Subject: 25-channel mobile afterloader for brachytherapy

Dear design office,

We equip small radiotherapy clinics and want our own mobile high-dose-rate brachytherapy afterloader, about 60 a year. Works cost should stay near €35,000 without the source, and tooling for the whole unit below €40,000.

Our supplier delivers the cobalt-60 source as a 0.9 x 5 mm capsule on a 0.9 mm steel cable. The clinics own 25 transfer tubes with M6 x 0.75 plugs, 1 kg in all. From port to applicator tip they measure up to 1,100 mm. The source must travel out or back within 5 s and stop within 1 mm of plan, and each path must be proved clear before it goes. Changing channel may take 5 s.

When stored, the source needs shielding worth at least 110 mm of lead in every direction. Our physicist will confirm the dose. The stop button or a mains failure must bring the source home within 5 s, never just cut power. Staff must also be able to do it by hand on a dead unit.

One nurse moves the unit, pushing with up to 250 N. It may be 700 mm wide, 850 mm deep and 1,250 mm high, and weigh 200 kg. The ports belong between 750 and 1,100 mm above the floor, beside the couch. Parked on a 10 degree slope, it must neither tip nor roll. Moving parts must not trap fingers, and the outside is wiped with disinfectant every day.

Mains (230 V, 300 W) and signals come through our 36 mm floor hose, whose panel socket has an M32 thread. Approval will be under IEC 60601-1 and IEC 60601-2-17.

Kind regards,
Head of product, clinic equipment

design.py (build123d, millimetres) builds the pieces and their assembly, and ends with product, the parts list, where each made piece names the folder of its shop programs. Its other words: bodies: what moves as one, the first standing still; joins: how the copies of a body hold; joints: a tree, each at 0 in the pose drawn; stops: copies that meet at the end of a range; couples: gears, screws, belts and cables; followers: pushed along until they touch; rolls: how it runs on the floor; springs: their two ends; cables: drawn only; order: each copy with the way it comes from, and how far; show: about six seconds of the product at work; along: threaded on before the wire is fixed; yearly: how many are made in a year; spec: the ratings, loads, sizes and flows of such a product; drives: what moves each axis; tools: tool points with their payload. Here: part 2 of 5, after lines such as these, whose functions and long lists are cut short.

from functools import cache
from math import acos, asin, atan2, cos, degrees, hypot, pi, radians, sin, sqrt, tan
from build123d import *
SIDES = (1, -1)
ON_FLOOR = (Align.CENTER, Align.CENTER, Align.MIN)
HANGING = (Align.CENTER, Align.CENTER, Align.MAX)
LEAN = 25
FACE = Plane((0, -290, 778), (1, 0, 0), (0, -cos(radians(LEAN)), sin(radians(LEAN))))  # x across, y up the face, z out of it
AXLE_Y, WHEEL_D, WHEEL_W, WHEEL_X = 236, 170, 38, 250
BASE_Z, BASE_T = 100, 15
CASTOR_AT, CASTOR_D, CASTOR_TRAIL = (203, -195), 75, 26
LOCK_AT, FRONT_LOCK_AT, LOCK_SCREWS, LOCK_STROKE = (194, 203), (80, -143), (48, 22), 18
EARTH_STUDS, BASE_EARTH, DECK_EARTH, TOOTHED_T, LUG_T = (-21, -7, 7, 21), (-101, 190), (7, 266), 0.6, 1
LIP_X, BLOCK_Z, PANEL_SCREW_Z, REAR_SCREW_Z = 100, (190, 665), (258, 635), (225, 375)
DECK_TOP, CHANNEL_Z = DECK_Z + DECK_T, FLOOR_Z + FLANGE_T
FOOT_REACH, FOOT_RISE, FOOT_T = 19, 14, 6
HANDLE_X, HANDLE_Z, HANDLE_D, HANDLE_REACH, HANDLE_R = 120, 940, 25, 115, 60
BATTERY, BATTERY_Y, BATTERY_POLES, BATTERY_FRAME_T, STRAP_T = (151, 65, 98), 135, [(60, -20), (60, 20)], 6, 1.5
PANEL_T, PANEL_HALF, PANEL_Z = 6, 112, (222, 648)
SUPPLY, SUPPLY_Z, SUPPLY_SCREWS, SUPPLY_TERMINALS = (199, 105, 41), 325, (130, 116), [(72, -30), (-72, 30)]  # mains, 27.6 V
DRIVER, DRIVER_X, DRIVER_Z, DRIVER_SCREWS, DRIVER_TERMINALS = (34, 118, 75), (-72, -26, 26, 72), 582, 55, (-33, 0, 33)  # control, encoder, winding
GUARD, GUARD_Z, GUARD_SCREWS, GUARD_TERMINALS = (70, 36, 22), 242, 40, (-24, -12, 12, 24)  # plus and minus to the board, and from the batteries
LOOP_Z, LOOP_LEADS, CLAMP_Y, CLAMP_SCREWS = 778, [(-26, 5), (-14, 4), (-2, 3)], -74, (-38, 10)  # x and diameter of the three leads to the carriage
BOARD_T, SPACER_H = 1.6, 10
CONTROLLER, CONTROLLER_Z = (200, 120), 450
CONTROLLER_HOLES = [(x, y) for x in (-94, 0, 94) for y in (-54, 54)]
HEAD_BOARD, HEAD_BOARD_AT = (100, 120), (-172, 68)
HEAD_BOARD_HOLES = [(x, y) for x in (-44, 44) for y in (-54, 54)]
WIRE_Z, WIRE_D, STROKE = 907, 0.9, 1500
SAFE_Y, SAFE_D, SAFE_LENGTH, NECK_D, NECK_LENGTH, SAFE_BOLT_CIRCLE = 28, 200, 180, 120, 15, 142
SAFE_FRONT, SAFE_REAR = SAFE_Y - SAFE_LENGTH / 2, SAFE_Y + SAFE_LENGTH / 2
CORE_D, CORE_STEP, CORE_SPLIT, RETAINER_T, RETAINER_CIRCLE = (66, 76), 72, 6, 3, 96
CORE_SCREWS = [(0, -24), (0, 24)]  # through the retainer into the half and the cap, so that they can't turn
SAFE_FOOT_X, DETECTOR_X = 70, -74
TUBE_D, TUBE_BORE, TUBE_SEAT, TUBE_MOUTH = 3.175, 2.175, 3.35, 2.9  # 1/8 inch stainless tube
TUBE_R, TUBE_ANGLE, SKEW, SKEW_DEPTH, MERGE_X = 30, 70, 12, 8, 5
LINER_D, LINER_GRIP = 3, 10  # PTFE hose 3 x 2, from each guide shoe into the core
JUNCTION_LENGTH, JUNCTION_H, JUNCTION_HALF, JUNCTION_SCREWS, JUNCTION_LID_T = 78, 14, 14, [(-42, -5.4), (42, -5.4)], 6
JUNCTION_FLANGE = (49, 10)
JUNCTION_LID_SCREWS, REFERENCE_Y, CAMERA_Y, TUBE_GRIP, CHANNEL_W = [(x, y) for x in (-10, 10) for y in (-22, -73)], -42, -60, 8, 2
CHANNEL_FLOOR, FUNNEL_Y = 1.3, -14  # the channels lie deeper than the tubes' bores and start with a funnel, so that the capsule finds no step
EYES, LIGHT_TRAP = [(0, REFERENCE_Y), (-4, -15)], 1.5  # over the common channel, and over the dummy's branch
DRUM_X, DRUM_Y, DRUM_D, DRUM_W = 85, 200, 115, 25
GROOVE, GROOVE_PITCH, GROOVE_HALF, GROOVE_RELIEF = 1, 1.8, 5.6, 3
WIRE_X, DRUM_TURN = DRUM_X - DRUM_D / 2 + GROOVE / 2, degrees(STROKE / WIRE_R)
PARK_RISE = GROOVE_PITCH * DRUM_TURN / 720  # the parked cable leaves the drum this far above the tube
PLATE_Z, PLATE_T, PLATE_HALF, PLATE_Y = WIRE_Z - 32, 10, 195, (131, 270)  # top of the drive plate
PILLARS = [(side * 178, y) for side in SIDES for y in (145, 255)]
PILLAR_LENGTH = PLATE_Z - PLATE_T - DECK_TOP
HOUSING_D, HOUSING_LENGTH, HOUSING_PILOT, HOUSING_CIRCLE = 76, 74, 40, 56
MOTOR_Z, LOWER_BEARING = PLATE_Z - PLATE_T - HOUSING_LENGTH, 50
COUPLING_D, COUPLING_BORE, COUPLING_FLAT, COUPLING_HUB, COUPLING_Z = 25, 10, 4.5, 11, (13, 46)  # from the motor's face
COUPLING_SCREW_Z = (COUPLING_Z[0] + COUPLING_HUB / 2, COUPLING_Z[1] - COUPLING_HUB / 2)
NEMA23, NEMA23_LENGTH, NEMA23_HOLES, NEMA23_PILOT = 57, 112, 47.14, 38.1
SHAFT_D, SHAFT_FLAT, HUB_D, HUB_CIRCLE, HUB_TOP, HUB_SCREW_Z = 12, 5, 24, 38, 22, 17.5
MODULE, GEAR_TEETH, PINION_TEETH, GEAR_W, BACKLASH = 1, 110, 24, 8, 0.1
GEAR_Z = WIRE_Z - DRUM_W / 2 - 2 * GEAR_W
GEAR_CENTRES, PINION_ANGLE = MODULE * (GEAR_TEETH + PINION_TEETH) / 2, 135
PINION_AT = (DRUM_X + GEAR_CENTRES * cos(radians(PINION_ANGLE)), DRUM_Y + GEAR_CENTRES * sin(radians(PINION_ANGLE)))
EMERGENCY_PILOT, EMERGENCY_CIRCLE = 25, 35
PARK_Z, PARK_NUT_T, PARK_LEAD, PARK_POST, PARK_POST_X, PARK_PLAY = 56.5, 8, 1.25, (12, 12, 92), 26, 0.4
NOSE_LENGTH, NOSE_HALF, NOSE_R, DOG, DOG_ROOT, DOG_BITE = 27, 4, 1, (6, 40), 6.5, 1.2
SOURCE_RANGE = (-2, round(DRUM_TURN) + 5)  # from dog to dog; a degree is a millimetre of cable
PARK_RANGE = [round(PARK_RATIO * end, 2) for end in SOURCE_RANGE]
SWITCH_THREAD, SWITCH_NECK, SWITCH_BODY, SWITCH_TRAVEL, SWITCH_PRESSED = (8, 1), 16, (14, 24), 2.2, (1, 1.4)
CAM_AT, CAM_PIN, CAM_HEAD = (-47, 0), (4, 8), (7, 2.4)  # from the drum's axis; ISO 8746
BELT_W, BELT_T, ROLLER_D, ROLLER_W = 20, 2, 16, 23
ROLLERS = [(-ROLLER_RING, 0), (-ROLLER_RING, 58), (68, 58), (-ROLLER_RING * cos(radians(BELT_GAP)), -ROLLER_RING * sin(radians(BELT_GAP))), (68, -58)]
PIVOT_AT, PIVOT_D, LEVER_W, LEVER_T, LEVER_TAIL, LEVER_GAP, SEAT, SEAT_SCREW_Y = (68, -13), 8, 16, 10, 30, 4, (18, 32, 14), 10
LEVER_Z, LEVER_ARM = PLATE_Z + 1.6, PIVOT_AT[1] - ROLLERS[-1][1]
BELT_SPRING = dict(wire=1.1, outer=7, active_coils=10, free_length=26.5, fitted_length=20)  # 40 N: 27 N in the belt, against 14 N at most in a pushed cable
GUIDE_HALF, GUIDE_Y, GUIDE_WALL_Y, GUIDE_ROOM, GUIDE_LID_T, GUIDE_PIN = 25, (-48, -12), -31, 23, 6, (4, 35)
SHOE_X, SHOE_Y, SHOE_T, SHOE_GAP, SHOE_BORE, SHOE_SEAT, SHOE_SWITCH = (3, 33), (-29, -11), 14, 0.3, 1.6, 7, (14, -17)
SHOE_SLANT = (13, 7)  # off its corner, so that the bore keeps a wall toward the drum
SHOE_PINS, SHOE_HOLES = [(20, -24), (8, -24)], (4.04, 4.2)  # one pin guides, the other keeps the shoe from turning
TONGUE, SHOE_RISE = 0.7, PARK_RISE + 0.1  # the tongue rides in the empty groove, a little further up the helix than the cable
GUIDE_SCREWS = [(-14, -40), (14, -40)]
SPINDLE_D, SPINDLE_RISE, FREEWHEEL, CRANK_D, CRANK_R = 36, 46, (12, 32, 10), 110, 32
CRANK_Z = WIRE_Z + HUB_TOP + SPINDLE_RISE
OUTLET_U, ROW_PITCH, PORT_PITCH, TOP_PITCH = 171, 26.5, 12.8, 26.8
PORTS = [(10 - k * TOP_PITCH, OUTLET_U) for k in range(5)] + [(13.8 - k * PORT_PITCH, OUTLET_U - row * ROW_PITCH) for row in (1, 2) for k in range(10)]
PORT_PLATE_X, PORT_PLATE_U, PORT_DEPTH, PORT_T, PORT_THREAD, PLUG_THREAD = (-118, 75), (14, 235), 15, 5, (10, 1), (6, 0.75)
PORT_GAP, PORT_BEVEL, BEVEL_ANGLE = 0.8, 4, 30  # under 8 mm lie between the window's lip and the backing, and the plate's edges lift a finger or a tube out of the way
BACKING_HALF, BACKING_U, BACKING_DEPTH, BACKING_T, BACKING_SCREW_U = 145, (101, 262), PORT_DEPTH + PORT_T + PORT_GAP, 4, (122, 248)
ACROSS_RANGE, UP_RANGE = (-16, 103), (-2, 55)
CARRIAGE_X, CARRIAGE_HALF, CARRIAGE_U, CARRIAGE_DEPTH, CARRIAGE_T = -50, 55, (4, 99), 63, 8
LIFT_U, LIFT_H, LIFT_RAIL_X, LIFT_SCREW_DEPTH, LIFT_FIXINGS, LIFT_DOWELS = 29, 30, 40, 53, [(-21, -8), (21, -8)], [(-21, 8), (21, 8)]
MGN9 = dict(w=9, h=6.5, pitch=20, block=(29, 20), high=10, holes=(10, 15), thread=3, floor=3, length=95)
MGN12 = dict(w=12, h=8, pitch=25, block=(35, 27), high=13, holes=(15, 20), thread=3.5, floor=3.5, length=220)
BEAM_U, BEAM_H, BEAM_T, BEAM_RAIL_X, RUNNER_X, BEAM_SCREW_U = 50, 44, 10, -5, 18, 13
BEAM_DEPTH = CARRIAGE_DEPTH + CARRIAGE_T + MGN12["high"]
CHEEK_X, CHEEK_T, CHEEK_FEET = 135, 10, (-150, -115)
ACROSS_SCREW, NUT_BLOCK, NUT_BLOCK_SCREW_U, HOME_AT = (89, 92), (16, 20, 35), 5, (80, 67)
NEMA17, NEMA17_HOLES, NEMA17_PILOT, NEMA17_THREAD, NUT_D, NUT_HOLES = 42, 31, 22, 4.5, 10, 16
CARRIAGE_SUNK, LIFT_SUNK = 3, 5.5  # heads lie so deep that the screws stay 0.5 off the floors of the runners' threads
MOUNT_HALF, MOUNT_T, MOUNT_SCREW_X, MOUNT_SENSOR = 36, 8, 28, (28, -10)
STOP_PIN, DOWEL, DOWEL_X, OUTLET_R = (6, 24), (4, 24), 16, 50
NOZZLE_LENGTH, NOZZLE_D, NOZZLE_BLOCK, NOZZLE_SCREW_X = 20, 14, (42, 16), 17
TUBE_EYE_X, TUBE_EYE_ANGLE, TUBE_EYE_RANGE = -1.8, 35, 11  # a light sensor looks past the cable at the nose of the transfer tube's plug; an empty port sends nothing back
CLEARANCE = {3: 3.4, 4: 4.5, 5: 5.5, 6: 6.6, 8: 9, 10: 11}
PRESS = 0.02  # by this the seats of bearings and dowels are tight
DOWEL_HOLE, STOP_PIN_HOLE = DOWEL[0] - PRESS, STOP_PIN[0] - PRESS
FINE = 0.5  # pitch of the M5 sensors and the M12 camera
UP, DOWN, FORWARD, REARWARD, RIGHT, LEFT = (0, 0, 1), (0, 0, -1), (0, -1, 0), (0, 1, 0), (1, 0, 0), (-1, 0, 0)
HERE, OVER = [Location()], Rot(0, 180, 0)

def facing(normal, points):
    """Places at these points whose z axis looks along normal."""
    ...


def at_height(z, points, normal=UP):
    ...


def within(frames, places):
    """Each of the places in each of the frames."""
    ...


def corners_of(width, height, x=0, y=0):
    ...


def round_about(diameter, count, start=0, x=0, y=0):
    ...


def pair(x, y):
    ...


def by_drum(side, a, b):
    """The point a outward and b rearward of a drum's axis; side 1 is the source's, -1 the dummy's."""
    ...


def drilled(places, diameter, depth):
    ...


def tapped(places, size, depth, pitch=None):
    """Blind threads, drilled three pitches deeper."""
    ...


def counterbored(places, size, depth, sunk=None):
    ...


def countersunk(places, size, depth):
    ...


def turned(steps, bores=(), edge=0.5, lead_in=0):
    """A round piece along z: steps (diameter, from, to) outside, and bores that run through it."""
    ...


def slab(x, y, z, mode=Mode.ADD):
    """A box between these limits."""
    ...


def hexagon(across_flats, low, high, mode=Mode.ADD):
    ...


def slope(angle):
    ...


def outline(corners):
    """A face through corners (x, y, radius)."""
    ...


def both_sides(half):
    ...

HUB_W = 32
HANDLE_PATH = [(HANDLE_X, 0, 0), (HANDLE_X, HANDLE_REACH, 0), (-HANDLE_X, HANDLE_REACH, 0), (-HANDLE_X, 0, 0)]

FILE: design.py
def swept(points, radius, outside, bore=0):
    """A rod or tube along points, bent at each corner."""
    with BuildPart(mode=Mode.PRIVATE) as tube:
        with BuildLine() as path:
            FilletPolyline(*points, radius=radius)
        with BuildSketch(Plane(points[0], z_dir=Vector(points[1]) - Vector(points[0]))):
            Circle(outside / 2)
            if bore:
                Circle(bore / 2, mode=Mode.SUBTRACT)
        sweep(path=path.wire())
    return tube.part


@cache
def make_push_handle():
    with BuildPart() as handle:
        add(swept(HANDLE_PATH, HANDLE_R, HANDLE_D))
        tapped(at_height(0, pair(HANDLE_X, 0), FORWARD), 10, 24)
    return handle.part


# ---------------------------------------------------------------- electrics
SUPPLY_FIXINGS = corners_of(*SUPPLY_SCREWS, y=SUPPLY_Z)
DRIVER_FIXINGS = [(x, DRIVER_Z + side * DRIVER_SCREWS) for x in DRIVER_X for side in SIDES]
CONTROLLER_FIXINGS = [(x, CONTROLLER_Z + y) for x, y in CONTROLLER_HOLES]
GUARD_FIXINGS = pair(GUARD_SCREWS, GUARD_Z)
PANEL_FIXINGS = [point for z in PANEL_SCREW_Z for point in pair(LIP_X, z)]


@cache
def make_electronics_panel():
    with BuildPart() as panel:
        with BuildSketch(), Locations((0, sum(PANEL_Z) / 2)):
            RectangleRounded(2 * PANEL_HALF, PANEL_Z[1] - PANEL_Z[0], 5)
        extrude(amount=-PANEL_T)
        for points, diameter in ((PANEL_FIXINGS, 5), (SUPPLY_FIXINGS + DRIVER_FIXINGS + GUARD_FIXINGS, 4), (CONTROLLER_FIXINGS, 3)):
            drilled(at_height(0, points), diameter, PANEL_T)
    return panel.part


@cache
def make_loom_clamp():
    """The leads to the carriage are pressed into its keyholes, where their moving loop begins."""
    (left, right), height = CLAMP_SCREWS, LOOP_Z - DECK_TOP
    with BuildPart() as clamp:
        with BuildSketch(Plane.XZ):
            add(outline([(left - 6, 0, 0), (right + 6, 0, 0), (right + 6, FOOT_T, 1), (right - 6, FOOT_T, 1), (right - 6, height + 6, 2),
                         (left + 6, height + 6, 2), (left + 6, FOOT_T, 1), (left - 6, FOOT_T, 1)]))
            for x, d in LOOP_LEADS:
                with Locations((x, height)):
                    Circle(d / 2, mode=Mode.SUBTRACT)
                    Rectangle(0.75 * d, 7, align=(Align.CENTER, Align.MIN), mode=Mode.SUBTRACT)
        extrude(amount=6, both=True)
        drilled(at_height(FOOT_T, [(x, 0) for x in CLAMP_SCREWS]), CLEARANCE[4], FOOT_T)
    return clamp.part


def bare_board(size, holes):
    with BuildPart() as board:
        Box(*size, BOARD_T, align=ON_FLOOR)
        drilled(at_height(BOARD_T, holes), 3.2, BOARD_T)
    return board.part


@cache
def make_controller_board():
    return bare_board(CONTROLLER, CONTROLLER_HOLES)


@cache
def make_head_board():
    return bare_board(HEAD_BOARD, HEAD_BOARD_HOLES)


# ---------------------------------------------------------------- safe and source path
SAFE_BOLTS = round_about(SAFE_BOLT_CIRCLE, 4, 45)
RETAINER_SCREWS = round_about(RETAINER_CIRCLE, 4, 45)
OUTLET_END = FACE.from_local_coords((0, OUTLET_U, TUBE_GRIP - BACKING_DEPTH - NOZZLE_LENGTH)) - Vector(0, SAFE_FRONT, WIRE_Z)
OUTLET_BEND = (0, OUTLET_END.Y + OUTLET_END.Z / slope(LEAN), 0)
JUNCTION_AXIS = Pos(OUTLET_BEND[1] * slope(SKEW), 0, 0) * Rot(0, 0, SKEW)  # from the middle of the safe's front face


def skewed(x, y):
    """A point that is measured across and along the junction's axis."""
    return tuple((JUNCTION_AXIS * Pos(x, y, 0)).position)[:2]


def skewed_x(x, y):
    """Where the line that runs x beside the junction's axis lies, y behind the safe's front face."""
    return (OUTLET_BEND[1] - y) * slope(SKEW) + x / cos(radians(SKEW))


LEG_X, TUBE_START = skewed_x(MERGE_X, SKEW_DEPTH), SAFE_LENGTH / 2 - LINER_GRIP
TUBE_RUN = (WIRE_X - LEG_X) / 2 / slope(TUBE_ANGLE)
TUBE_ENDS = [(x, y - SAFE_LENGTH / 2, 0) for x, y in (skewed(side * MERGE_X, -TUBE_GRIP) for side in SIDES)]
GUIDE_PATH = [(WIRE_X, TUBE_START, 0), (WIRE_X, TUBE_RUN, 0), (LEG_X, -TUBE_RUN, 0), (LEG_X, SKEW_DEPTH - SAFE_LENGTH / 2, 0), TUBE_ENDS[0]]
DUMMY_PATH = [(-WIRE_X, TUBE_START, 0), (-WIRE_X, TUBE_ENDS[1][1] + (TUBE_ENDS[1][0] + WIRE_X) / slope(SKEW), 0), TUBE_ENDS[1]]
OUTLET_PATH = [(*skewed(0, TUBE_GRIP - JUNCTION_LENGTH), 0), OUTLET_BEND, tuple(OUTLET_END)]
OUTLET_MOUTH = facing(JUNCTION_AXIS.y_axis.direction, OUTLET_PATH[:1])


@cache
def make_safe_bracket():
    """Its origin lies on the safe's axis, in the face that meets the safe's shoulder."""
    drop = WIRE_Z - DECK_TOP
    with BuildPart() as bracket:
        with BuildSketch():
            add(outline([(-92, -drop, 0), (92, -drop, 0), (92, 92, 70), (-92, 92, 70)]))
            Circle(NECK_D / 2 + 0.2, mode=Mode.SUBTRACT)
            with Locations((0, 42 - drop)):
                RectangleRounded(96, 50, 12, mode=Mode.SUBTRACT)
        extrude(amount=NECK_LENGTH)
        drilled(at_height(NECK_LENGTH, SAFE_BOLTS), CLEARANCE[8], NECK_LENGTH)
        drilled(at_height(NECK_LENGTH, [(DETECTOR_X, 0)]), 10, NECK_LENGTH)
        tapped(at_height(NECK_LENGTH / 2, pair(SAFE_FOOT_X, -drop), FORWARD), 8, 20)
    return bracket.part


@cache
def make_core_retainer():
    with BuildPart() as retainer:
        Cylinder(RETAINER_CIRCLE / 2 + 9, RETAINER_T, align=ON_FLOOR)
        drilled(at_height(RETAINER_T, RETAINER_SCREWS + CORE_SCREWS), CLEARANCE[5], RETAINER_T)
        drilled(at_height(RETAINER_T, pair(WIRE_X, 0)), 4, RETAINER_T)
    return retainer.part


@cache
def make_guide_tube():
    with BuildPart() as tube:
        add(swept(GUIDE_PATH, TUBE_R, TUBE_D, TUBE_BORE))
    return tube.part


@cache
def make_dummy_tube():
    with BuildPart() as tube:
        add(swept(DUMMY_PATH, TUBE_R, TUBE_D, TUBE_BORE))
    return tube.part


@cache
def make_outlet_tube():
    """Its mouth is countersunk, so that the capsule finds no step."""
    with BuildPart() as tube:
        add(swept(OUTLET_PATH, OUTLET_R, TUBE_D, TUBE_BORE))
        with Locations(*OUTLET_MOUTH):
            Cone(0, TUBE_MOUTH / 2, TUBE_MOUTH / 2, align=HANGING, mode=Mode.SUBTRACT)
    return tube.part


def groove_between(a, b, width):
    with Locations((Vector(a) + Vector(b)) / 2):
        SlotCenterToCenter(hypot(b[0] - a[0], b[1] - a[1]), width, rotation=degrees(atan2(b[1] - a[1], b[0] - a[0])))


JUNCTION_TOP = TUBE_SEAT / 2
JUNCTION_SEATS = [(skewed(x, 4), skewed(x, -TUBE_GRIP)) for x in (-MERGE_X, MERGE_X)] + [(skewed(0, -JUNCTION_LENGTH - 4), skewed(0, TUBE_GRIP - JUNCTION_LENGTH))]
JUNCTION_WAYS = [(skewed(x, y), skewed(0, REFERENCE_Y)) for x, y in ((-MERGE_X, -TUBE_GRIP), (MERGE_X, -TUBE_GRIP), (0, TUBE_GRIP - JUNCTION_LENGTH))]
FUNNEL_X = MERGE_X * (REFERENCE_Y - FUNNEL_Y) / (REFERENCE_Y + TUBE_GRIP)
JUNCTION_WAYS += [(skewed(side * (MERGE_X + (TUBE_MOUTH - CHANNEL_W) / 2), -TUBE_GRIP), skewed(side * FUNNEL_X, FUNNEL_Y)) for side in SIDES]
JUNCTION_THREADS, JUNCTION_TRAPS = (within([JUNCTION_AXIS], at_height(JUNCTION_TOP, points)) for points in (JUNCTION_LID_SCREWS, EYES))


@cache
def make_y_junction():
    """Its origin lies on the cables' level, in the safe's front face."""
    half, flange = JUNCTION_FLANGE
    right, left = ([(*skewed(side * JUNCTION_HALF, -JUNCTION_LENGTH), 2), (skewed_x(side * JUNCTION_HALF, -flange), -flange, 5), (side * half, -flange, 2), (side * half, 0, 2)] for side in SIDES)
    with BuildPart() as junction:
        with BuildSketch(Plane.XY.offset(JUNCTION_TOP)):
            add(outline(right + left[::-1]))
        extrude(amount=-JUNCTION_H)
        for ways, width, floor in ((JUNCTION_SEATS, TUBE_SEAT, TUBE_SEAT / 2), (JUNCTION_WAYS, CHANNEL_W, CHANNEL_FLOOR)):
            with BuildSketch(Plane.XY.offset(JUNCTION_TOP)):
                for a, b in ways:
                    groove_between(a, b, width)
            extrude(amount=-JUNCTION_TOP - floor, mode=Mode.SUBTRACT)
        drilled(JUNCTION_THREADS, 3, JUNCTION_H)
        drilled(JUNCTION_TRAPS, LIGHT_TRAP, JUNCTION_H)  # an empty channel sends no light back
        drilled(facing(REARWARD, [(x, 0, z) for x, z in JUNCTION_SCREWS]), CLEARANCE[4], flange)
    return junction.part


@cache
def make_junction_lid():
    with BuildPart() as lid:
        with BuildSketch(), Locations((0, -JUNCTION_LENGTH / 2 - 2.5)):
            RectangleRounded(2 * JUNCTION_HALF + 2, JUNCTION_LENGTH - 3, 3)
        extrude(amount=JUNCTION_LID_T)
        for points, diameter in ((JUNCTION_LID_SCREWS, CLEARANCE[3]), (EYES, 5), ([(0, CAMERA_Y)], 12)):
            drilled(at_height(JUNCTION_LID_T, points), diameter, JUNCTION_LID_T)
    return lid.part


# ---------------------------------------------------------------- cable drives
HOUSING_SCREWS = round_about(HOUSING_CIRCLE, 4)
EMERGENCY_SCREWS = round_about(EMERGENCY_CIRCLE, 4, 0, *PINION_AT)
PARK_ANGLE = PINION_ANGLE + 90
(PARK_POST_AT,) = round_about(2 * PARK_POST_X, 1, PARK_ANGLE, *PINION_AT)
SEAT_AT = (PIVOT_AT[0] + LEVER_W / 2 + LEVER_GAP + SEAT[0] / 2, PIVOT_AT[1] + LEVER_TAIL)
SEAT_FIXINGS = [by_drum(side, SEAT_AT[0], SEAT_AT[1] + way * SEAT_SCREW_Y) for side in SIDES for way in SIDES]
POST_POINTS = [by_drum(side, *at) for side in SIDES for at in ROLLERS[:-1]]
HOUSING_FIXINGS, PIVOT_POINTS = [by_drum(side, *at) for side in SIDES for at in HOUSING_SCREWS], [by_drum(side, *PIVOT_AT) for side in SIDES]
GUIDE_FIXINGS, SWITCH_AT = [(x, DRUM_Y + y) for x, y in GUIDE_SCREWS], by_drum(1, *CAM_AT)
DRUM_SCREWS, GEAR_SCREWS = round_about(HUB_CIRCLE, 3, 90), round_about(HUB_CIRCLE, 3, 30)
SPRING_POCKET = (4, BELT_SPRING["fitted_length"] - 4 - LEVER_GAP)  # in the lever, and in its seat
LEVER_POCKET, SEAT_POCKET = facing(RIGHT, [(LEVER_W / 2, LEVER_TAIL, 0)]), facing(LEFT, [(-SEAT[0] / 2, 0, LEVER_Z + LEVER_T / 2 - PLATE_Z)])


@cache
def make_drive_plate():
    with BuildPart() as plate:
        with BuildSketch(), Locations((0, sum(PLATE_Y) / 2)):
            RectangleRounded(2 * PLATE_HALF, PLATE_Y[1] - PLATE_Y[0], 8)
        extrude(amount=-PLATE_T)
        drilled(at_height(0, pair(DRUM_X, DRUM_Y)), HOUSING_PILOT, PLATE_T)
        drilled(at_height(0, [PINION_AT]), EMERGENCY_PILOT + 0.1, PLATE_T)
        counterbored(at_height(0, HOUSING_FIXINGS), 5, PLATE_T)
        drilled(at_height(0, EMERGENCY_SCREWS), CLEARANCE[4], PLATE_T)
        drilled(at_height(0, [PARK_POST_AT]), CLEARANCE[5], PLATE_T)
        countersunk(at_height(0, PILLARS), 6, PLATE_T)
        for points, diameter in (([SWITCH_AT], SWITCH_THREAD[0]), (PIVOT_POINTS, 6), (POST_POINTS, 5), (SEAT_FIXINGS + GUIDE_FIXINGS, 4)):
            drilled(at_height(0, points), diameter, PLATE_T)
    return plate.part


PILLAR_STEPS = [(20, 0, PILLAR_LENGTH)]


@cache
def make_pillar():
    with BuildPart() as pillar:
        add(turned(PILLAR_STEPS))
        tapped(at_height(0, [(0, 0)], DOWN) + at_height(PILLAR_LENGTH, [(0, 0)]), 6, 15)
    return pillar.part


# Along the drum's axis, from the motor's face; the seats take two 6001 bearings and the NEMA 23 pilot.
HOUSING_STEPS = [(HOUSING_D, 0, HOUSING_LENGTH), (HOUSING_PILOT - 0.03, HOUSING_LENGTH, HOUSING_LENGTH + 8)]
HOUSING_BORES = [(NEMA23_PILOT + 0.05, 0, 3), (32, 3, LOWER_BEARING), (28 - PRESS, LOWER_BEARING, LOWER_BEARING + 8), (24, LOWER_BEARING + 8, HOUSING_LENGTH), (28 - PRESS, HOUSING_LENGTH, HOUSING_LENGTH + 8)]
MOTOR_HOLES, KEY_HOLES = at_height(0, corners_of(NEMA23_HOLES, NEMA23_HOLES), DOWN), facing(RIGHT, [(HOUSING_D / 2, 0, z) for z in COUPLING_SCREW_Z])
SHAFT_TOP = WIRE_Z + HUB_TOP + 12 - MOTOR_Z
SHAFT_STEPS = [(COUPLING_BORE - 0.02, COUPLING_Z[1] - COUPLING_HUB, LOWER_BEARING - 3), (16, LOWER_BEARING - 3, LOWER_BEARING), (SHAFT_D, LOWER_BEARING, SHAFT_TOP)]
SHAFT_FLAT_Z, CENTRE_HOLE = WIRE_Z + DRUM_W / 2 - MOTOR_Z, 3.5
# From the cables' level
HUB_FLANGE = -DRUM_W / 2 - GEAR_W
HUB_STEPS = [(16, PLATE_Z - 2 - WIRE_Z, HUB_FLANGE - GEAR_W), (HUB_D - 0.04, HUB_FLANGE - GEAR_W, HUB_FLANGE), (48, HUB_FLANGE, -DRUM_W / 2), (HUB_D - 0.04, -DRUM_W / 2, HUB_TOP)]
HUB_BORE = SHAFT_D + 0.02
DRUM_STEPS = [(DRUM_D, -DRUM_W / 2, -GROOVE_HALF - GROOVE_RELIEF), (DRUM_D - 2.4 * GROOVE, -GROOVE_HALF - GROOVE_RELIEF, -GROOVE_HALF), (DRUM_D, -GROOVE_HALF, GROOVE_HALF),
              (DRUM_D - 2.4 * GROOVE, GROOVE_HALF, GROOVE_HALF + GROOVE_RELIEF), (DRUM_D, GROOVE_HALF + GROOVE_RELIEF, DRUM_W / 2)]
ANCHOR_R, ANCHOR_Z, ANCHOR_SLANT, ANCHOR_D, ANCHOR_DEPTH = 44, -GROOVE_HALF - GROOVE_RELIEF / 2, 14, 2, 19
ANCHOR_SCREW_LENGTH, ANCHOR_GAP = 8, WIRE_D - 0.1  # one screw lies flush with the drum's face, and the other squeezes the cable onto its tip
ANCHOR_LEVEL = ANCHOR_SCREW_LENGTH + (ANCHOR_GAP - DRUM_W) / 2
ANCHOR_TIPS = [place for side in SIDES for place in at_height(ANCHOR_LEVEL + side * ANCHOR_GAP / 2, [(0, ANCHOR_R)], (0, 0, side))]
ANCHOR_HOLE = [Pos(0, ANCHOR_R, ANCHOR_LEVEL) * Rot(-90 - ANCHOR_SLANT, 0, 0) * Pos(0, 0, ANCHOR_DEPTH - 4.5)]
ANCHOR_SCREWS = [place for side in SIDES for place in at_height(side * DRUM_W / 2, [(0, ANCHOR_R)], (0, 0, side))]
GROOVE_START = PARK_RISE - 5.5 * GROOVE_PITCH


@cache
def make_bearing_housing():
    with BuildPart() as housing:
        add(turned(HOUSING_STEPS, HOUSING_BORES, lead_in=0.5))
        tapped(MOTOR_HOLES, 4, 10)
        tapped(at_height(HOUSING_LENGTH, HOUSING_SCREWS), 5, 11)
        drilled(KEY_HOLES, 9, HOUSING_D / 2)  # for the key
    return housing.part


@cache
def make_drum_shaft():
    """A bellows coupling joins its foot to the motor, and takes up their run-out."""
    with BuildPart() as shaft:
        add(turned(SHAFT_STEPS))
        slab((COUPLING_FLAT, SHAFT_D), (-SHAFT_D, SHAFT_D), (0, COUPLING_Z[1]), Mode.SUBTRACT)
        with Locations((0, 0, SHAFT_TOP)):
            Cone(0, CENTRE_HOLE / 2, CENTRE_HOLE / 2 / slope(30), align=HANGING, mode=Mode.SUBTRACT)
        slab((SHAFT_FLAT, SHAFT_D), (-SHAFT_D, SHAFT_D), (SHAFT_FLAT_Z, SHAFT_TOP), Mode.SUBTRACT)
    return shaft.part


@cache
def make_drum_adapter():
    with BuildPart() as hub:
        add(turned(HUB_STEPS, [(HUB_BORE, HUB_STEPS[0][1], HUB_TOP)], lead_in=0.3))
        drilled(at_height(-DRUM_W / 2, DRUM_SCREWS + GEAR_SCREWS), 4, GEAR_W)
        drilled(facing(RIGHT, [(HUB_D / 2, 0, HUB_SCREW_Z)]), 5, HUB_D / 2)
    return hub.part


@cache
def make_cable_drum():
    """A right-handed groove carries the cable; its tail is clamped in a slanted hole, between two set screws, so that either face can lie up."""
    with BuildPart(mode=Mode.PRIVATE) as turn:
        with BuildSketch(Plane.XZ), Locations((DRUM_D / 2, 0)):
            Rectangle(2 * GROOVE, GROOVE)
        sweep(path=Edge.make_helix(GROOVE_PITCH, GROOVE_PITCH, DRUM_D / 2), is_frenet=True)
    with BuildPart() as drum:
        add(turned(DRUM_STEPS, [(HUB_D, -DRUM_W / 2, DRUM_W / 2)], lead_in=0.5))
        for k in range(7):
            add(turn.part.moved(Pos(0, 0, GROOVE_START + k * GROOVE_PITCH)), mode=Mode.SUBTRACT)
        drilled(at_height(DRUM_W / 2, DRUM_SCREWS), CLEARANCE[4], DRUM_W)
        drilled(ANCHOR_HOLE, ANCHOR_D, ANCHOR_DEPTH)
        drilled(ANCHOR_SCREWS, 4, DRUM_W / 2)
    return drum.part


def toothed(teeth):
    """The outline of a spur gear with a pressure angle of 20 degrees; a tooth lies on +x."""
    pitch_r = MODULE * teeth / 2
    base_r, root_r, tip_r = pitch_r * cos(radians(20)), pitch_r - 1.25 * MODULE, pitch_r + MODULE
    roll = lambda r: tan(a := acos(min(base_r / r, 1))) - a
    half = lambda r: (pi * MODULE / 2 - BACKLASH) / (2 * pitch_r) + roll(pitch_r) - roll(r)
    foot_r = max(root_r, base_r)
    with BuildSketch(mode=Mode.PRIVATE) as face:
        edges = []
        for k in range(teeth):
            point = lambda r, way, k=k: (r * cos(a := 2 * pi * k / teeth + way * half(r)), r * sin(a))
            for way in (-1, 1):
                edges.append(Edge.make_three_point_arc(*(point(r, way) for r in (foot_r, (foot_r + tip_r) / 2, tip_r))))
                if root_r < foot_r:
                    edges.append(Edge.make_line(point(root_r, way), point(foot_r, way)))
            edges += [Edge.make_line(point(tip_r, -1), point(tip_r, 1)), Edge.make_line(point(root_r, 1), point(root_r, -1, k + 1))]
        add(Face(Wire(edges)))
    return face.sketch


@cache
def make_drum_gear():
    with BuildPart() as gear:
        extrude(toothed(GEAR_TEETH), GEAR_W, dir=UP)
        drilled(at_height(GEAR_W, [(0, 0)]), HUB_D, GEAR_W)
        countersunk(at_height(0, GEAR_SCREWS, DOWN), 4, GEAR_W)
        drilled(at_height(0, [CAM_AT], DOWN), DOWEL_HOLE, GEAR_W)
    return gear.part


PINION_W, PINION_HUB, PINION_SCREW_Z, PINION_Z = 9.5, (16, 16.5), 12.5, GEAR_Z - 1
EMERGENCY_SHAFT = 28
PINION_BORE = PLATE_Z - PLATE_T + EMERGENCY_SHAFT - PINION_Z  # it stands on the end of the motor's shaft
PINION_STEPS = [(PINION_HUB[0], PINION_W, PINION_HUB[1]), (12, PINION_HUB[1], PARK_Z - 4.5), (6.2, PARK_Z - 4.5, PARK_Z - 2), (8, PARK_Z - 2, PARK_Z + PARK_NUT_T + 27)]


@cache
def make_pinion():
    with BuildPart() as pinion:
        extrude(toothed(PINION_TEETH), PINION_W, dir=UP)
        add(turned([(PINION_HUB[0], 0, PINION_HUB[1]), *PINION_STEPS[1:]]))
        drilled(at_height(0, [(0, 0)], DOWN), 8, PINION_BORE)
        with Locations((0, 0, PINION_STEPS[-1][2])):
            Cone(0, CENTRE_HOLE / 2, CENTRE_HOLE / 2 / slope(30), align=HANGING, mode=Mode.SUBTRACT)
        drilled(facing(RIGHT, [(PINION_HUB[0] / 2, 0, PINION_SCREW_Z)]), 3, PINION_HUB[0] / 2)
    return pinion.part


@cache
def make_park_nut():
    """Its eye slides on the park post; its nose points at the drum's axis."""
    end = PARK_POST_X + PARK_POST[0] / 2 + 6
    with BuildPart() as nut:
        with BuildSketch():
            add(outline([(end, -12, 3), (end, 12, 3), (NOSE_HALF, 12, 3), (NOSE_HALF, NOSE_LENGTH, NOSE_R), (-NOSE_HALF, NOSE_LENGTH, NOSE_R), (-NOSE_HALF, 14, 3), (-9, 6, 5), (-9, -12, 8)]))
            with Locations((PARK_POST_X, 0)):
                Rectangle(PARK_POST[0] + PARK_PLAY, PARK_POST[1] + PARK_PLAY, mode=Mode.SUBTRACT)
        extrude(amount=PARK_NUT_T)
        drilled(at_height(PARK_NUT_T, [(0, 0)]), 8, PARK_NUT_T)
    return nut.part


@cache
def make_park_post():
    with BuildPart() as post:
        Box(*PARK_POST, align=ON_FLOOR)
        tapped(at_height(0, [(0, 0)], DOWN), 5, 12)
    return post.part


ROLLER_STEPS = [(ROLLER_D + 2, 0, 1), (ROLLER_D, 1, ROLLER_W - 1), (ROLLER_D + 2, ROLLER_W - 1, ROLLER_W)]
ROLLER_BORES = [(11 - PRESS / 2, 0, 5), (9, 5, ROLLER_W - 5), (11 - PRESS / 2, ROLLER_W - 5, ROLLER_W)]  # seats of two 685 bearings
ROLLER_Z, POST_FLATS = WIRE_Z - ROLLER_W / 2, 10


@cache
def make_belt_roller():
    with BuildPart() as roller:
        add(turned(ROLLER_STEPS, ROLLER_BORES, 0.3, 0.3))
    return roller.part


def post_steps(rise):
    return [(5, -8, -1.6), (3.8, -1.6, 0), (12, 0, rise - 1), (6.4, rise - 1, rise), (5, rise, rise + ROLLER_W)]


def post(rise):
    """A roller's post, from hexagon bar, with an M5 stud."""
    with BuildPart() as piece:
        add(turned(post_steps(rise), edge=0.4))
        hexagon(POST_FLATS, -10, 60, Mode.INTERSECT)
        tapped(at_height(rise + ROLLER_W, [(0, 0)]), 3, 7)
    return piece.part


POST_RISE, LEVER_POST_RISE = ROLLER_Z - PLATE_Z, ROLLER_Z - LEVER_Z - LEVER_T


@cache
def make_roller_post():
    return post(POST_RISE)


@cache
def make_lever_post():
    return post(LEVER_POST_RISE)


@cache
def make_tension_lever():
    with BuildPart() as lever:
        with BuildSketch():
            groove_between((0, -LEVER_ARM), (0, LEVER_TAIL + 4), LEVER_W)
        extrude(amount=LEVER_T / 2, both=True)
        drilled(at_height(LEVER_T / 2, [(0, 0)]), PIVOT_D, LEVER_T)
        drilled(at_height(LEVER_T / 2, [(0, -LEVER_ARM)]), 5, LEVER_T)
        drilled(LEVER_POCKET, BELT_SPRING["outer"] + 0.5, SPRING_POCKET[0])
    return lever.part


@cache
def make_spring_seat():
    with BuildPart() as seat:
        Box(*SEAT, align=ON_FLOOR)
        drilled(at_height(SEAT[2], [(0, -SEAT_SCREW_Y), (0, SEAT_SCREW_Y)]), CLEARANCE[4], SEAT[2])
        drilled(SEAT_POCKET, BELT_SPRING["outer"] + 0.5, SPRING_POCKET[1])
    return seat.part


def coil(spring):
    with BuildPart() as tube:
        Cylinder(spring["outer"] / 2, spring["fitted_length"], align=ON_FLOOR)
        Cylinder(spring["outer"] / 2 - spring["wire"], spring["fitted_length"], align=ON_FLOOR, mode=Mode.SUBTRACT)
    return tube.part


@cache
def make_belt_spring():
    return coil(BELT_SPRING)


GUIDE_H = WIRE_Z + GUIDE_ROOM / 2 - PLATE_Z
GUIDE_FLOOR, GUIDE_PIN_Z = GUIDE_H - GUIDE_ROOM, GUIDE_H + GUIDE_LID_T / 2 - GUIDE_PIN[1]
GUIDE_PINS = [(side * x, y) for side in SIDES for x, y in SHOE_PINS]
SHOE_MOUTH = facing(FORWARD, [(WIRE_X, SHOE_Y[0], 0)])


@cache
def make_wire_guide():
    """The stand of the two guide shoes, which slide on pins between its floor and its lid."""
    with BuildPart() as guide:
        with BuildSketch(), Locations((0, sum(GUIDE_Y) / 2)):
            RectangleRounded(2 * GUIDE_HALF, GUIDE_Y[1] - GUIDE_Y[0], 2)
        extrude(amount=GUIDE_H)
        slab((-GUIDE_HALF, GUIDE_HALF), (GUIDE_WALL_Y, 0), (GUIDE_FLOOR, GUIDE_H), Mode.SUBTRACT)
        drilled(at_height(GUIDE_FLOOR, GUIDE_PINS), DOWEL_HOLE, GUIDE_FLOOR - GUIDE_PIN_Z)
        drilled(at_height(GUIDE_H, GUIDE_SCREWS), CLEARANCE[4], GUIDE_H)
    return guide.part

@cache
def make_guide_lid():
    with BuildPart() as lid:
        with BuildSketch(), Locations((0, sum(GUIDE_Y) / 2 + 1)):
            RectangleRounded(2 * GUIDE_HALF, GUIDE_Y[1] - GUIDE_Y[0] + 2, 2)
        extrude(amount=GUIDE_LID_T)
        for points, diameter in ((GUIDE_SCREWS, CLEARANCE[4]), (GUIDE_PINS, GUIDE_PIN[0] + 0.1), ([SHOE_SWITCH], SWITCH_THREAD[0])):
            drilled(at_height(GUIDE_LID_T, points), diameter, GUIDE_LID_T)
    return lid.part


def shoe_plan(radius):
    """The shoe seen from above, hollowed to this radius about the drum's axis."""
    with BuildSketch(mode=Mode.PRIVATE) as plan:
        (left, right), (front, rear) = SHOE_X, SHOE_Y
        add(outline([(left, front, 1), (right, front, 1), (right, rear - SHOE_SLANT[1], 0), (right - SHOE_SLANT[0], rear, 5), (left, rear, 1)]))
        with Locations((DRUM_X, 0)):
            Circle(radius, mode=Mode.SUBTRACT)
    return plan.sketch


@cache
def make_guide_shoe():
    """Its tongue follows the drum's groove, so the bore stays in line with the cable, 8 mm from where this leaves the groove: too short a span to bow."""
    with BuildPart() as shoe:
        extrude(shoe_plan(DRUM_D / 2 + SHOE_GAP), SHOE_T / 2, both=True)
        extrude(shoe_plan(DRUM_D / 2 - GROOVE + SHOE_GAP), TONGUE / 2, both=True)
        drilled(SHOE_MOUTH, SHOE_BORE, SHOE_Y[1] - SHOE_Y[0])
        drilled(SHOE_MOUTH, LINER_D, SHOE_SEAT)
        for point, diameter in zip(SHOE_PINS, SHOE_HOLES):
            drilled(at_height(SHOE_T / 2, [point]), diameter, SHOE_T)
    return shoe.part


SPINDLE_Z, SPINDLE_SCREW_Z, SPINDLE_TOP = CRANK_Z - SPINDLE_RISE, 6, SPINDLE_RISE + FREEWHEEL[2]
SPINDLE_STEPS = [(SPINDLE_D, 0, SPINDLE_RISE - 2), (16, SPINDLE_RISE - 2, SPINDLE_RISE), (FREEWHEEL[0] + PRESS / 2, SPINDLE_RISE, SPINDLE_TOP)]
NOSE_CORNER = Vector(GEAR_CENTRES - NOSE_LENGTH + NOSE_R, NOSE_HALF - NOSE_R)
DOG_ANGLE = degrees(atan2(NOSE_CORNER.Y, NOSE_CORNER.X) + asin((DOG[0] / 2 + NOSE_R) / NOSE_CORNER.length))  # between a dog and the nose that it touches
DOG_HEIGHTS = [PINION_Z + PARK_Z - SPINDLE_Z + height for height in (PARK_RANGE[0] + DOG_BITE, PARK_RANGE[1] + PARK_NUT_T - DOG_BITE)]
DOG_HOLES = [Rot(0, 0, PINION_ANGLE + side * DOG_ANGLE - end) * Pos(SPINDLE_D / 2, 0, z) * Rot(0, 90, 0) for side, end, z in zip(SIDES, SOURCE_RANGE, DOG_HEIGHTS)]  # home, far
DOG_SEAT = SPINDLE_D / 2 - DOG_ROOT


@cache
def make_crank_spindle():
    with BuildPart() as spindle:
        add(turned(SPINDLE_STEPS))
        drilled(at_height(0, [(0, 0)], DOWN), HUB_BORE, 15)
        drilled(facing(RIGHT, [(SPINDLE_D / 2, 0, SPINDLE_SCREW_Z)]), 5, SPINDLE_D / 2)
        for hole, depth in zip(DOG_HOLES, (SPINDLE_D / 2, DOG_SEAT)):
            drilled([hole], STOP_PIN_HOLE, depth)
        tapped(at_height(SPINDLE_TOP, [(0, 0)]), 8, 14)
    return spindle.part


@cache
def make_crank_wheel():
    _, seat, thickness = FREEWHEEL
    with BuildPart() as wheel:
        Cylinder(CRANK_D / 2, thickness, align=ON_FLOOR)
        drilled(at_height(thickness, [(0, 0)]), seat - PRESS, thickness)
        drilled(at_height(thickness, [(CRANK_R, 0)]), 6, thickness)
    return wheel.part


# ---------------------------------------------------------------- selector; each piece lies as in the face's frame, with its front at z = 0
def rail_screws(rail):
    """Every second hole of a rail takes a screw."""
    count = int(rail["length"] / rail["pitch"]) // 4
    return [2 * k * rail["pitch"] for k in range(-count, count + 1)]


LIFT_T = CARRIAGE_DEPTH - MGN9["high"] - PORT_DEPTH - PORT_T
LIFT_DOWEL_DEPTH = DOWEL[1] - PORT_T + 1
LIFT_RUNNER_SCREWS = [point for side in SIDES for point in corners_of(*MGN9["holes"][::-1], side * LIFT_RAIL_X)]
CARRIAGE_MID = sum(CARRIAGE_U) / 2
LIFT_RAIL_SCREWS = [(side * LIFT_RAIL_X, CARRIAGE_MID + u) for side in SIDES for u in rail_screws(MGN9)]
RUNNER_SCREWS = [point for side in SIDES for point in corners_of(*MGN12["holes"], side * RUNNER_X, BEAM_U)]
NUT_BLOCK_SCREWS = [(0, ACROSS_SCREW[0] + side * NUT_BLOCK_SCREW_U) for side in SIDES]
BEAM_RAIL_SCREWS = [(BEAM_RAIL_X + x, 0) for x in rail_screws(MGN12)]
BEAM_STOPS = [(CARRIAGE_X + travel + side * (CARRIAGE_HALF + STOP_PIN[0] / 2), 0) for side, travel in zip((-1, 1), ACROSS_RANGE)]
BEAM_END_HOLES = [place for side in SIDES for place in at_height(-BEAM_T / 2, [(side * CHEEK_X, way * BEAM_SCREW_U) for way in SIDES], (side, 0, 0))]
LIFT_AXIS, NUT_AXIS = PORT_DEPTH + PORT_T - LIFT_SCREW_DEPTH, CARRIAGE_DEPTH + CARRIAGE_T - ACROSS_SCREW[1]
LIFT_SEAT, LIFT_SEAT_HOLES = (at_height(LIFT_AXIS, points, FORWARD) for points in ([(0, -LIFT_H / 2)], pair(NUT_HOLES / 2, -LIFT_H / 2)))
NUT_SEAT, NUT_SEAT_HOLES = (facing(RIGHT, [(NUT_BLOCK[0] / 2, 0, NUT_AXIS + side * NUT_HOLES / 2) for side in sides]) for sides in ([0], SIDES))
NUT_BLOCK_HOLES = at_height(0, [(0, side * NUT_BLOCK_SCREW_U) for side in SIDES])
LIFT_STOP = (DOWEL_X, LIFT_U - LIFT_H / 2 + UP_RANGE[0] - DOWEL[0] / 2)
BACKING_SCREWS = [point for u in BACKING_SCREW_U for point in pair(CHEEK_X + CHEEK_T / 2, u)]
MOUNT_SCREWS = pair(MOUNT_SCREW_X, CARRIAGE_DEPTH + CARRIAGE_T / 2 - LIFT_SCREW_DEPTH)
PORT_STEPS = [(PORT_THREAD[0], -PORT_T, -1.6), (8.6, -1.6, 0), (12, 0, 1.5)]
PORT_BORES = [(PLUG_THREAD[0], -PORT_T, 0.5), (7, 0.5, 1.5)]
NOZZLE_SCREWS, NOZZLE_SEAT = pair(NOZZLE_SCREW_X, 0), at_height(-NOZZLE_LENGTH, [(0, 0)], DOWN)
NOZZLE_SEAT_DEPTH, NOZZLE_CONE = TUBE_GRIP + 0.2, 118  # the tube's seat ends in a cone, so that the capsule finds no step
NOZZLE_POINT = TUBE_SEAT / 2 / slope(NOZZLE_CONE / 2)
TUBE_EYE = Pos(TUBE_EYE_X, 0, PORT_GAP) * Rot(0, 180 + TUBE_EYE_ANGLE, 0) * Pos(0, 0, TUBE_EYE_RANGE)  # the sensor's tip
TUBE_EYE_DEPTH = 17
TUBE_EYE_HOLE = [TUBE_EYE * Pos(0, 0, TUBE_EYE_DEPTH - 0.8)]


def on_lift(points):
    return [(CARRIAGE_X + x, LIFT_U + u) for x, u in points]


@cache
def make_port_plate():
    with BuildPart() as plate:
        with BuildSketch(), Locations((sum(PORT_PLATE_X) / 2, sum(PORT_PLATE_U) / 2)):
            RectangleRounded(PORT_PLATE_X[1] - PORT_PLATE_X[0], PORT_PLATE_U[1] - PORT_PLATE_U[0], 3)
        extrude(amount=-PORT_T)
        for side, x in zip((-1, 1), PORT_PLATE_X):
            split(bisect_by=Plane((x, 0, -PORT_BEVEL), z_dir=(side * slope(BEVEL_ANGLE), 0, 1)), keep=Keep.BOTTOM)
        drilled(at_height(0, PORTS), PORT_THREAD[0], PORT_T)
        countersunk(at_height(0, on_lift(LIFT_FIXINGS)), 5, PORT_T)
        drilled(at_height(0, on_lift(LIFT_DOWELS)), DOWEL[0] + PRESS, PORT_T)
    return plate.part


@cache
def make_port_socket():
    """The transfer tube's plug screws through its M6x0.75 thread, and its nose ends flush at the rear; a stud driver sets the socket by the same thread."""
    with BuildPart() as socket:
        add(turned(PORT_STEPS, PORT_BORES, 0.4, 0.3))
    return socket.part


@cache
def make_backing_panel():
    with BuildPart() as panel:
        with BuildSketch(), Locations((0, sum(BACKING_U) / 2)):
            RectangleRounded(2 * BACKING_HALF + 6, BACKING_U[1] - BACKING_U[0], 4)
        extrude(amount=-BACKING_T)
        countersunk(at_height(0, BACKING_SCREWS), 4, BACKING_T)
        countersunk(at_height(0, pair(NOZZLE_SCREW_X, OUTLET_U)), 3, BACKING_T)
        drilled(at_height(0, [(0, OUTLET_U)]), NOZZLE_D + 0.1, BACKING_T)
    return panel.part


@cache
def make_nozzle():
    with BuildPart() as nozzle:
        with BuildSketch(Plane.XY.offset(-BACKING_T)):
            RectangleRounded(*NOZZLE_BLOCK, 2)
        extrude(amount=BACKING_T - NOZZLE_LENGTH)
        Cylinder(NOZZLE_D / 2, BACKING_T, align=HANGING)
        drilled(HERE, CHANNEL_W, NOZZLE_LENGTH)
        drilled(NOZZLE_SEAT, TUBE_SEAT, NOZZLE_SEAT_DEPTH)
        with Locations((0, 0, NOZZLE_SEAT_DEPTH - NOZZLE_LENGTH)):
            Cone(TUBE_SEAT / 2, 0, NOZZLE_POINT, align=ON_FLOOR, mode=Mode.SUBTRACT)
        tapped(at_height(-BACKING_T, NOZZLE_SCREWS), 3, 5.5)
        tapped(TUBE_EYE_HOLE, 5, TUBE_EYE_DEPTH, FINE)
        drilled([TUBE_EYE], LIGHT_TRAP, TUBE_EYE_RANGE)
    return nozzle.part


@cache
def make_lift_block():
    with BuildPart() as block:
        with BuildSketch(Plane.XZ):
            add(outline(both_sides([(22, LIFT_AXIS - 8, 2), (22, -LIFT_T, 5), (CARRIAGE_HALF, -LIFT_T, 1), (CARRIAGE_HALF, 0, 1)])))
        extrude(amount=LIFT_H / 2, both=True)
        drilled(LIFT_SEAT, NUT_D + 0.1, LIFT_H)
        tapped(LIFT_SEAT_HOLES, 3, 8)
        counterbored(at_height(0, LIFT_RUNNER_SCREWS), 3, LIFT_T, LIFT_SUNK)
        tapped(at_height(0, LIFT_FIXINGS), 5, 11)
        drilled(at_height(0, LIFT_DOWELS), DOWEL_HOLE, LIFT_DOWEL_DEPTH)
    return block.part


@cache
def make_carriage():
    with BuildPart() as carriage:
        slab((-CARRIAGE_HALF, CARRIAGE_HALF), CARRIAGE_U, (-CARRIAGE_T, 0))
        drilled(at_height(0, LIFT_RAIL_SCREWS), 3, CARRIAGE_T)
        counterbored(at_height(0, RUNNER_SCREWS + NUT_BLOCK_SCREWS), 3, CARRIAGE_T, CARRIAGE_SUNK)
        drilled(at_height(0, [LIFT_STOP]), DOWEL_HOLE, CARRIAGE_T)
        tapped(at_height(-CARRIAGE_T / 2, pair(MOUNT_SCREW_X, CARRIAGE_U[1]), REARWARD), 4, 10)
    return carriage.part


@cache
def make_motor_mount():
    """Its top takes a NEMA 17 motor; y points to the rear."""
    with BuildPart() as mount:
        Box(2 * MOUNT_HALF, NEMA17, MOUNT_T, align=ON_FLOOR)
        under = lambda points: at_height(0, points, DOWN)
        drilled(under([(0, 0)]), NEMA17_PILOT + 0.1, MOUNT_T)
        counterbored(under(corners_of(NEMA17_HOLES, NEMA17_HOLES)), 3, MOUNT_T)
        drilled(under(MOUNT_SCREWS), CLEARANCE[4], MOUNT_T)
        drilled(under([MOUNT_SENSOR]), 5, MOUNT_T)
    return mount.part


@cache
def make_nut_block():
    with BuildPart() as block:
        Box(*NUT_BLOCK, align=HANGING)
        drilled(NUT_SEAT, NUT_D + 0.1, NUT_BLOCK[0])
        drilled(NUT_SEAT_HOLES, 3, NUT_BLOCK[0])
        tapped(NUT_BLOCK_HOLES, 3, 7)
    return block.part


@cache
def make_beam():
    with BuildPart() as beam:
        Box(2 * CHEEK_X, BEAM_H, BEAM_T, align=HANGING)
        drilled(at_height(0, BEAM_RAIL_SCREWS), 3, BEAM_T)
        drilled(at_height(0, BEAM_STOPS), STOP_PIN_HOLE, BEAM_T)
        tapped(BEAM_END_HOLES, 5, 12)
    return beam.part


def side_view(u, depth):
    """y and z of a point in the face's frame."""
    point = FACE.from_local_coords((0, u, -depth))
    return point.Y, point.Z


BEAM_FIXINGS = [side_view(BEAM_U + way * BEAM_SCREW_U, BEAM_DEPTH + BEAM_T / 2) for way in SIDES]
CHEEK_FOOT_HOLES = at_height(CHEEK_T / 2, [(y, DECK_TOP) for y in CHEEK_FEET], FORWARD)
CHEEK_EDGE_HOLES = at_height(CHEEK_T / 2, [side_view(u, BACKING_DEPTH + BACKING_T) for u in BACKING_SCREW_U], (FACE.z_dir.Y, FACE.z_dir.Z, 0))
ACROSS_MOTOR_SCREWS = [side_view(*at) for at in corners_of(NEMA17_HOLES, NEMA17_HOLES, *ACROSS_SCREW)]


@cache
def make_selector_cheek():
    """Seen from the right; either cheek can take the NEMA 17 motor or the home sensor."""
    front = BACKING_DEPTH + BACKING_T
    edge = [(-165, DECK_TOP), (-100, DECK_TOP), side_view(BACKING_U[1], front + 22), side_view(BACKING_U[1], front), side_view(BACKING_U[0], front), side_view(24, 68), side_view(24, 98)]
    with BuildPart() as cheek:
        extrude(outline([(*point, radius) for point, radius in zip(edge, (0, 0, 5, 2, 2, 5, 5))]), CHEEK_T, dir=UP)
        for points, diameter in ((BEAM_FIXINGS, CLEARANCE[5]), (ACROSS_MOTOR_SCREWS, CLEARANCE[3]), ([side_view(*ACROSS_SCREW)], NEMA17_PILOT + 0.3), ([side_view(*HOME_AT)], 5)):
            drilled(at_height(CHEEK_T, points), diameter, CHEEK_T)
        tapped(CHEEK_FOOT_HOLES, 6, 15)
        tapped(CHEEK_EDGE_HOLES, 4, 10)
    return cheek.part


# ---------------------------------------------------------------- standard parts, drawn simply
HEADS = {3: (5.5, 2.5), 4: (7, 3), 5: (8.5, 4), 6: (10, 5), 8: (13, 6), 10: (16, 8)}  # a cap screw's head, and its key


@cache
def make_screw(standard, d, length):
    head, key = HEADS[d]
    tip = [(0, -length), (0.39 * d, -length), (d / 2, 0.12 * d - length)]
    button = 1.9 * d if d < 10 else 17.5
    top, rest = {"ISO4762": (d, [(d / 2, 0), (head / 2, 0), (head / 2, 0.9 * d), (0.45 * head, d)]),
                 "ISO7380": (0.55 * d, [(d / 2, 0), (button / 2, 0), (button / 2, 0.08 * d), (0.4 * button, 0.32 * d), (0.22 * button, 0.55 * d)]),
                 "ISO10642": (0, [(d / 2, -0.62 * d), (1.12 * d, 0)]), "ISO4026": (0, [(d / 2, 0)])}[standard]
    with BuildPart() as screw:
        with BuildSketch(Plane.XZ):
            Polygon(*tip, *rest, (0, top), align=None)
        revolve(axis=Axis.Z)
        hexagon(key if standard == "ISO4762" else 0.55 * d, top - 0.42 * d, top, Mode.SUBTRACT)
    return screw.part


@cache
def make_ring(bore, outside, low, high):
    """Washers, inserts and the rings of bearings."""
    with BuildPart() as ring:
        add(turned([(outside, low, high)], [(bore, low, high)], edge=0))
    return ring.part


@cache
def make_bearing_ring(bore, outside, width):
    with BuildPart() as ring:
        add(turned([(outside, 0, width)], [(bore, 0, width)], 0.3, 0.3))
    return ring.part


@cache
def make_nut(d, flats, height):
    with BuildPart() as nut:
        hexagon(flats, 0, height)
        Hole(d / 2)
    return nut.part


@cache
def make_round(*steps, bores=(), edge=0.4):
    """Any bought part that is round."""
    with BuildPart() as part:
        add(turned(steps, bores, edge))
    return part.part


@cache
def make_spacer():
    with BuildPart() as spacer:
        hexagon(5.5, 0, SPACER_H)
        Cylinder(1.5, 6, align=HANGING)
        drilled(at_height(SPACER_H, [(0, 0)]), 3, 7)
    return spacer.part


LUG_END = (0, 18, 2.5)


@cache
def make_earth_lug():
    with BuildPart() as lug:
        Cylinder(5, LUG_T, align=ON_FLOOR)
        slab((-2.5, 2.5), (0, LUG_END[1]), (0, LUG_T))
        slab((-2.5, 2.5), (9, LUG_END[1]), (0, 2 * LUG_END[2]))
        Hole(2.65)
    return lug.part


@cache
def make_pivot_screw():
    with BuildPart() as screw:
        add(turned([(6, -11, 0), (PIVOT_D - 0.03, 0, 12), (13, 12, 17.5)], edge=0))
        hexagon(4, 14.5, 17.5, Mode.SUBTRACT)
    return screw.part


def domed(radius, height, crown_r):
    """The line of a spherical cap, from its rim at this height to the axis."""
    rim_angle = asin(radius / crown_r)
    centre = height - crown_r * cos(rim_angle)
    ThreePointArc(*((crown_r * sin(a), centre + crown_r * cos(a)) for a in (rim_angle, rim_angle / 2, 0)))
    return centre + crown_r


@cache
def make_park_cam():
    (d, length), (head, height) = CAM_PIN, CAM_HEAD
    with BuildPart() as pin:
        with BuildSketch(Plane.XZ):
            with BuildLine():
                top = domed(head / 2, 0, (head ** 2 / 4 + height ** 2) / (2 * height))
                Polyline((0, top), (0, -length), (d / 2, -length), (d / 2, 0), (head / 2, 0))
            make_face()
        revolve(axis=Axis.Z)
    return pin.part


# ---------------------------------------------------------------- bought units, drawn by their outsides
@cache
def make_tyre():
    with BuildPart() as tyre:
        with BuildSketch(Plane.XZ):
            add(outline([(68, -WHEEL_W / 2, 0), (WHEEL_D / 2, -WHEEL_W / 2, 12), (WHEEL_D / 2, WHEEL_W / 2, 12), (68, WHEEL_W / 2, 0)]))
        revolve(axis=Axis.Z)
    return tyre.part


@cache
def make_wheel_hub():
    """A dished disc with seats for two 6002 bearings."""
    half = [(13, 7), (16 - PRESS, 7), (16 - PRESS, HUB_W / 2), (23, HUB_W / 2), (28, 7), (56, 7), (63, WHEEL_W / 2 - 1), (68, WHEEL_W / 2 - 1)]
    with BuildPart() as hub:
        with BuildSketch(Plane.XZ):
            Polygon(*((r, -z) for r, z in half), *half[::-1], align=None)
        revolve(axis=Axis.Z)
    return hub.part


@cache
def make_castor_stem():
    with BuildPart() as stem:
        add(turned([(20, -19, -16), (12, -16, -8), (50, -8, -5), (30, -5, 0), (12, 0, 14)]))
        hexagon(48, -20, 15, Mode.INTERSECT)
    return stem.part


CASTOR_DROP = BASE_Z - CASTOR_D / 2


@cache
def make_castor_fork():
    with BuildPart() as fork:
        add(turned([(54, -15.9, -8.1)], [(12.1, -15.9, -8.1)]))
        for side in SIDES:
            with BuildSketch(Plane.YZ.offset(side * 13.5)):
                add(outline([(-20, -12, 0), (CASTOR_TRAIL - 8, -CASTOR_DROP - 10, 6), (CASTOR_TRAIL + 12, -CASTOR_DROP - 10, 6), (20, -12, 0)]))
            extrude(amount=side * 3)
        with Locations(*facing(RIGHT, [(0, CASTOR_TRAIL, -CASTOR_DROP)])):
            Cylinder(4, 38)
    return fork.part


@cache
def make_castor_wheel():
    with BuildPart() as wheel:
        Cylinder(CASTOR_D / 2, 26.6)
        fillet(wheel.edges().filter_by(GeomType.CIRCLE), 5)
        Hole(4.05)
    return wheel.part


@cache
def make_floor_lock():
    with BuildPart() as lock:
        Box(LOCK_SCREWS[0] + 16, LOCK_SCREWS[1] + 16, 5, align=HANGING)
        Cylinder(18, 55, align=HANGING)
        drilled(at_height(-5, [(0, 0)]), 30.2, 28 + LOCK_STROKE)
        drilled(at_height(-5, [(0, 0)]), 24.2, 50)
        drilled(at_height(0, corners_of(*LOCK_SCREWS)), CLEARANCE[6], 5)
    return lock.part


@cache
def make_lock_plunger():
    foot = LOCK_STROKE - BASE_Z
    with BuildPart() as plunger:
        add(turned([(40, foot, foot + 6), (24, foot + 6, -33), (30, -33, -5)]))
        slab((-9, 9), (0, 125), (foot + 12, foot + 20))
        with BuildSketch(Plane.XY.offset(foot + 12)), Locations((0, 135)):
            RectangleRounded(56, 32, 8)
        extrude(amount=10)
    return plunger.part


@cache
def make_battery():
    with BuildPart() as battery:
        Box(*BATTERY, align=ON_FLOOR)
        with Locations(*at_height(BATTERY[2], BATTERY_POLES)):
            Box(6, 6, 5, align=ON_FLOOR)
    return battery.part


@cache
def make_supply():
    with BuildPart() as supply:
        Box(*SUPPLY, align=ON_FLOOR)
        with Locations(*at_height(SUPPLY[2], SUPPLY_TERMINALS)):
            Box(36, 14, 10, align=ON_FLOOR)
        Box(SUPPLY_SCREWS[0] + 20, SUPPLY_SCREWS[1] + 8, 3, align=ON_FLOOR)
        drilled(at_height(3, corners_of(*SUPPLY_SCREWS)), CLEARANCE[4], 3)
    return supply.part


@cache
def make_battery_guard():
    with BuildPart() as guard:
        Box(2 * GUARD_SCREWS + 10, GUARD[1], 3, align=ON_FLOOR)
        Box(*GUARD, align=ON_FLOOR)
        with Locations(*at_height(GUARD[2], [(x, 0) for x in GUARD_TERMINALS])):
            Box(9, 12, 6, align=ON_FLOOR)
        drilled(at_height(3, pair(GUARD_SCREWS, 0)), CLEARANCE[4], 3)
    return guard.part


@cache
def make_driver():
    with BuildPart() as driver:
        Box(*DRIVER[:2], 3, align=ON_FLOOR)
        Box(DRIVER[0], DRIVER[1] - 18, DRIVER[2], align=ON_FLOOR)
        with Locations(*at_height(DRIVER[2], [(0, y) for y in DRIVER_TERMINALS])):
            Box(12, 26, 10, align=ON_FLOOR)
        drilled(at_height(3, [(0, -DRIVER_SCREWS), (0, DRIVER_SCREWS)]), CLEARANCE[4], 3)
    return driver.part
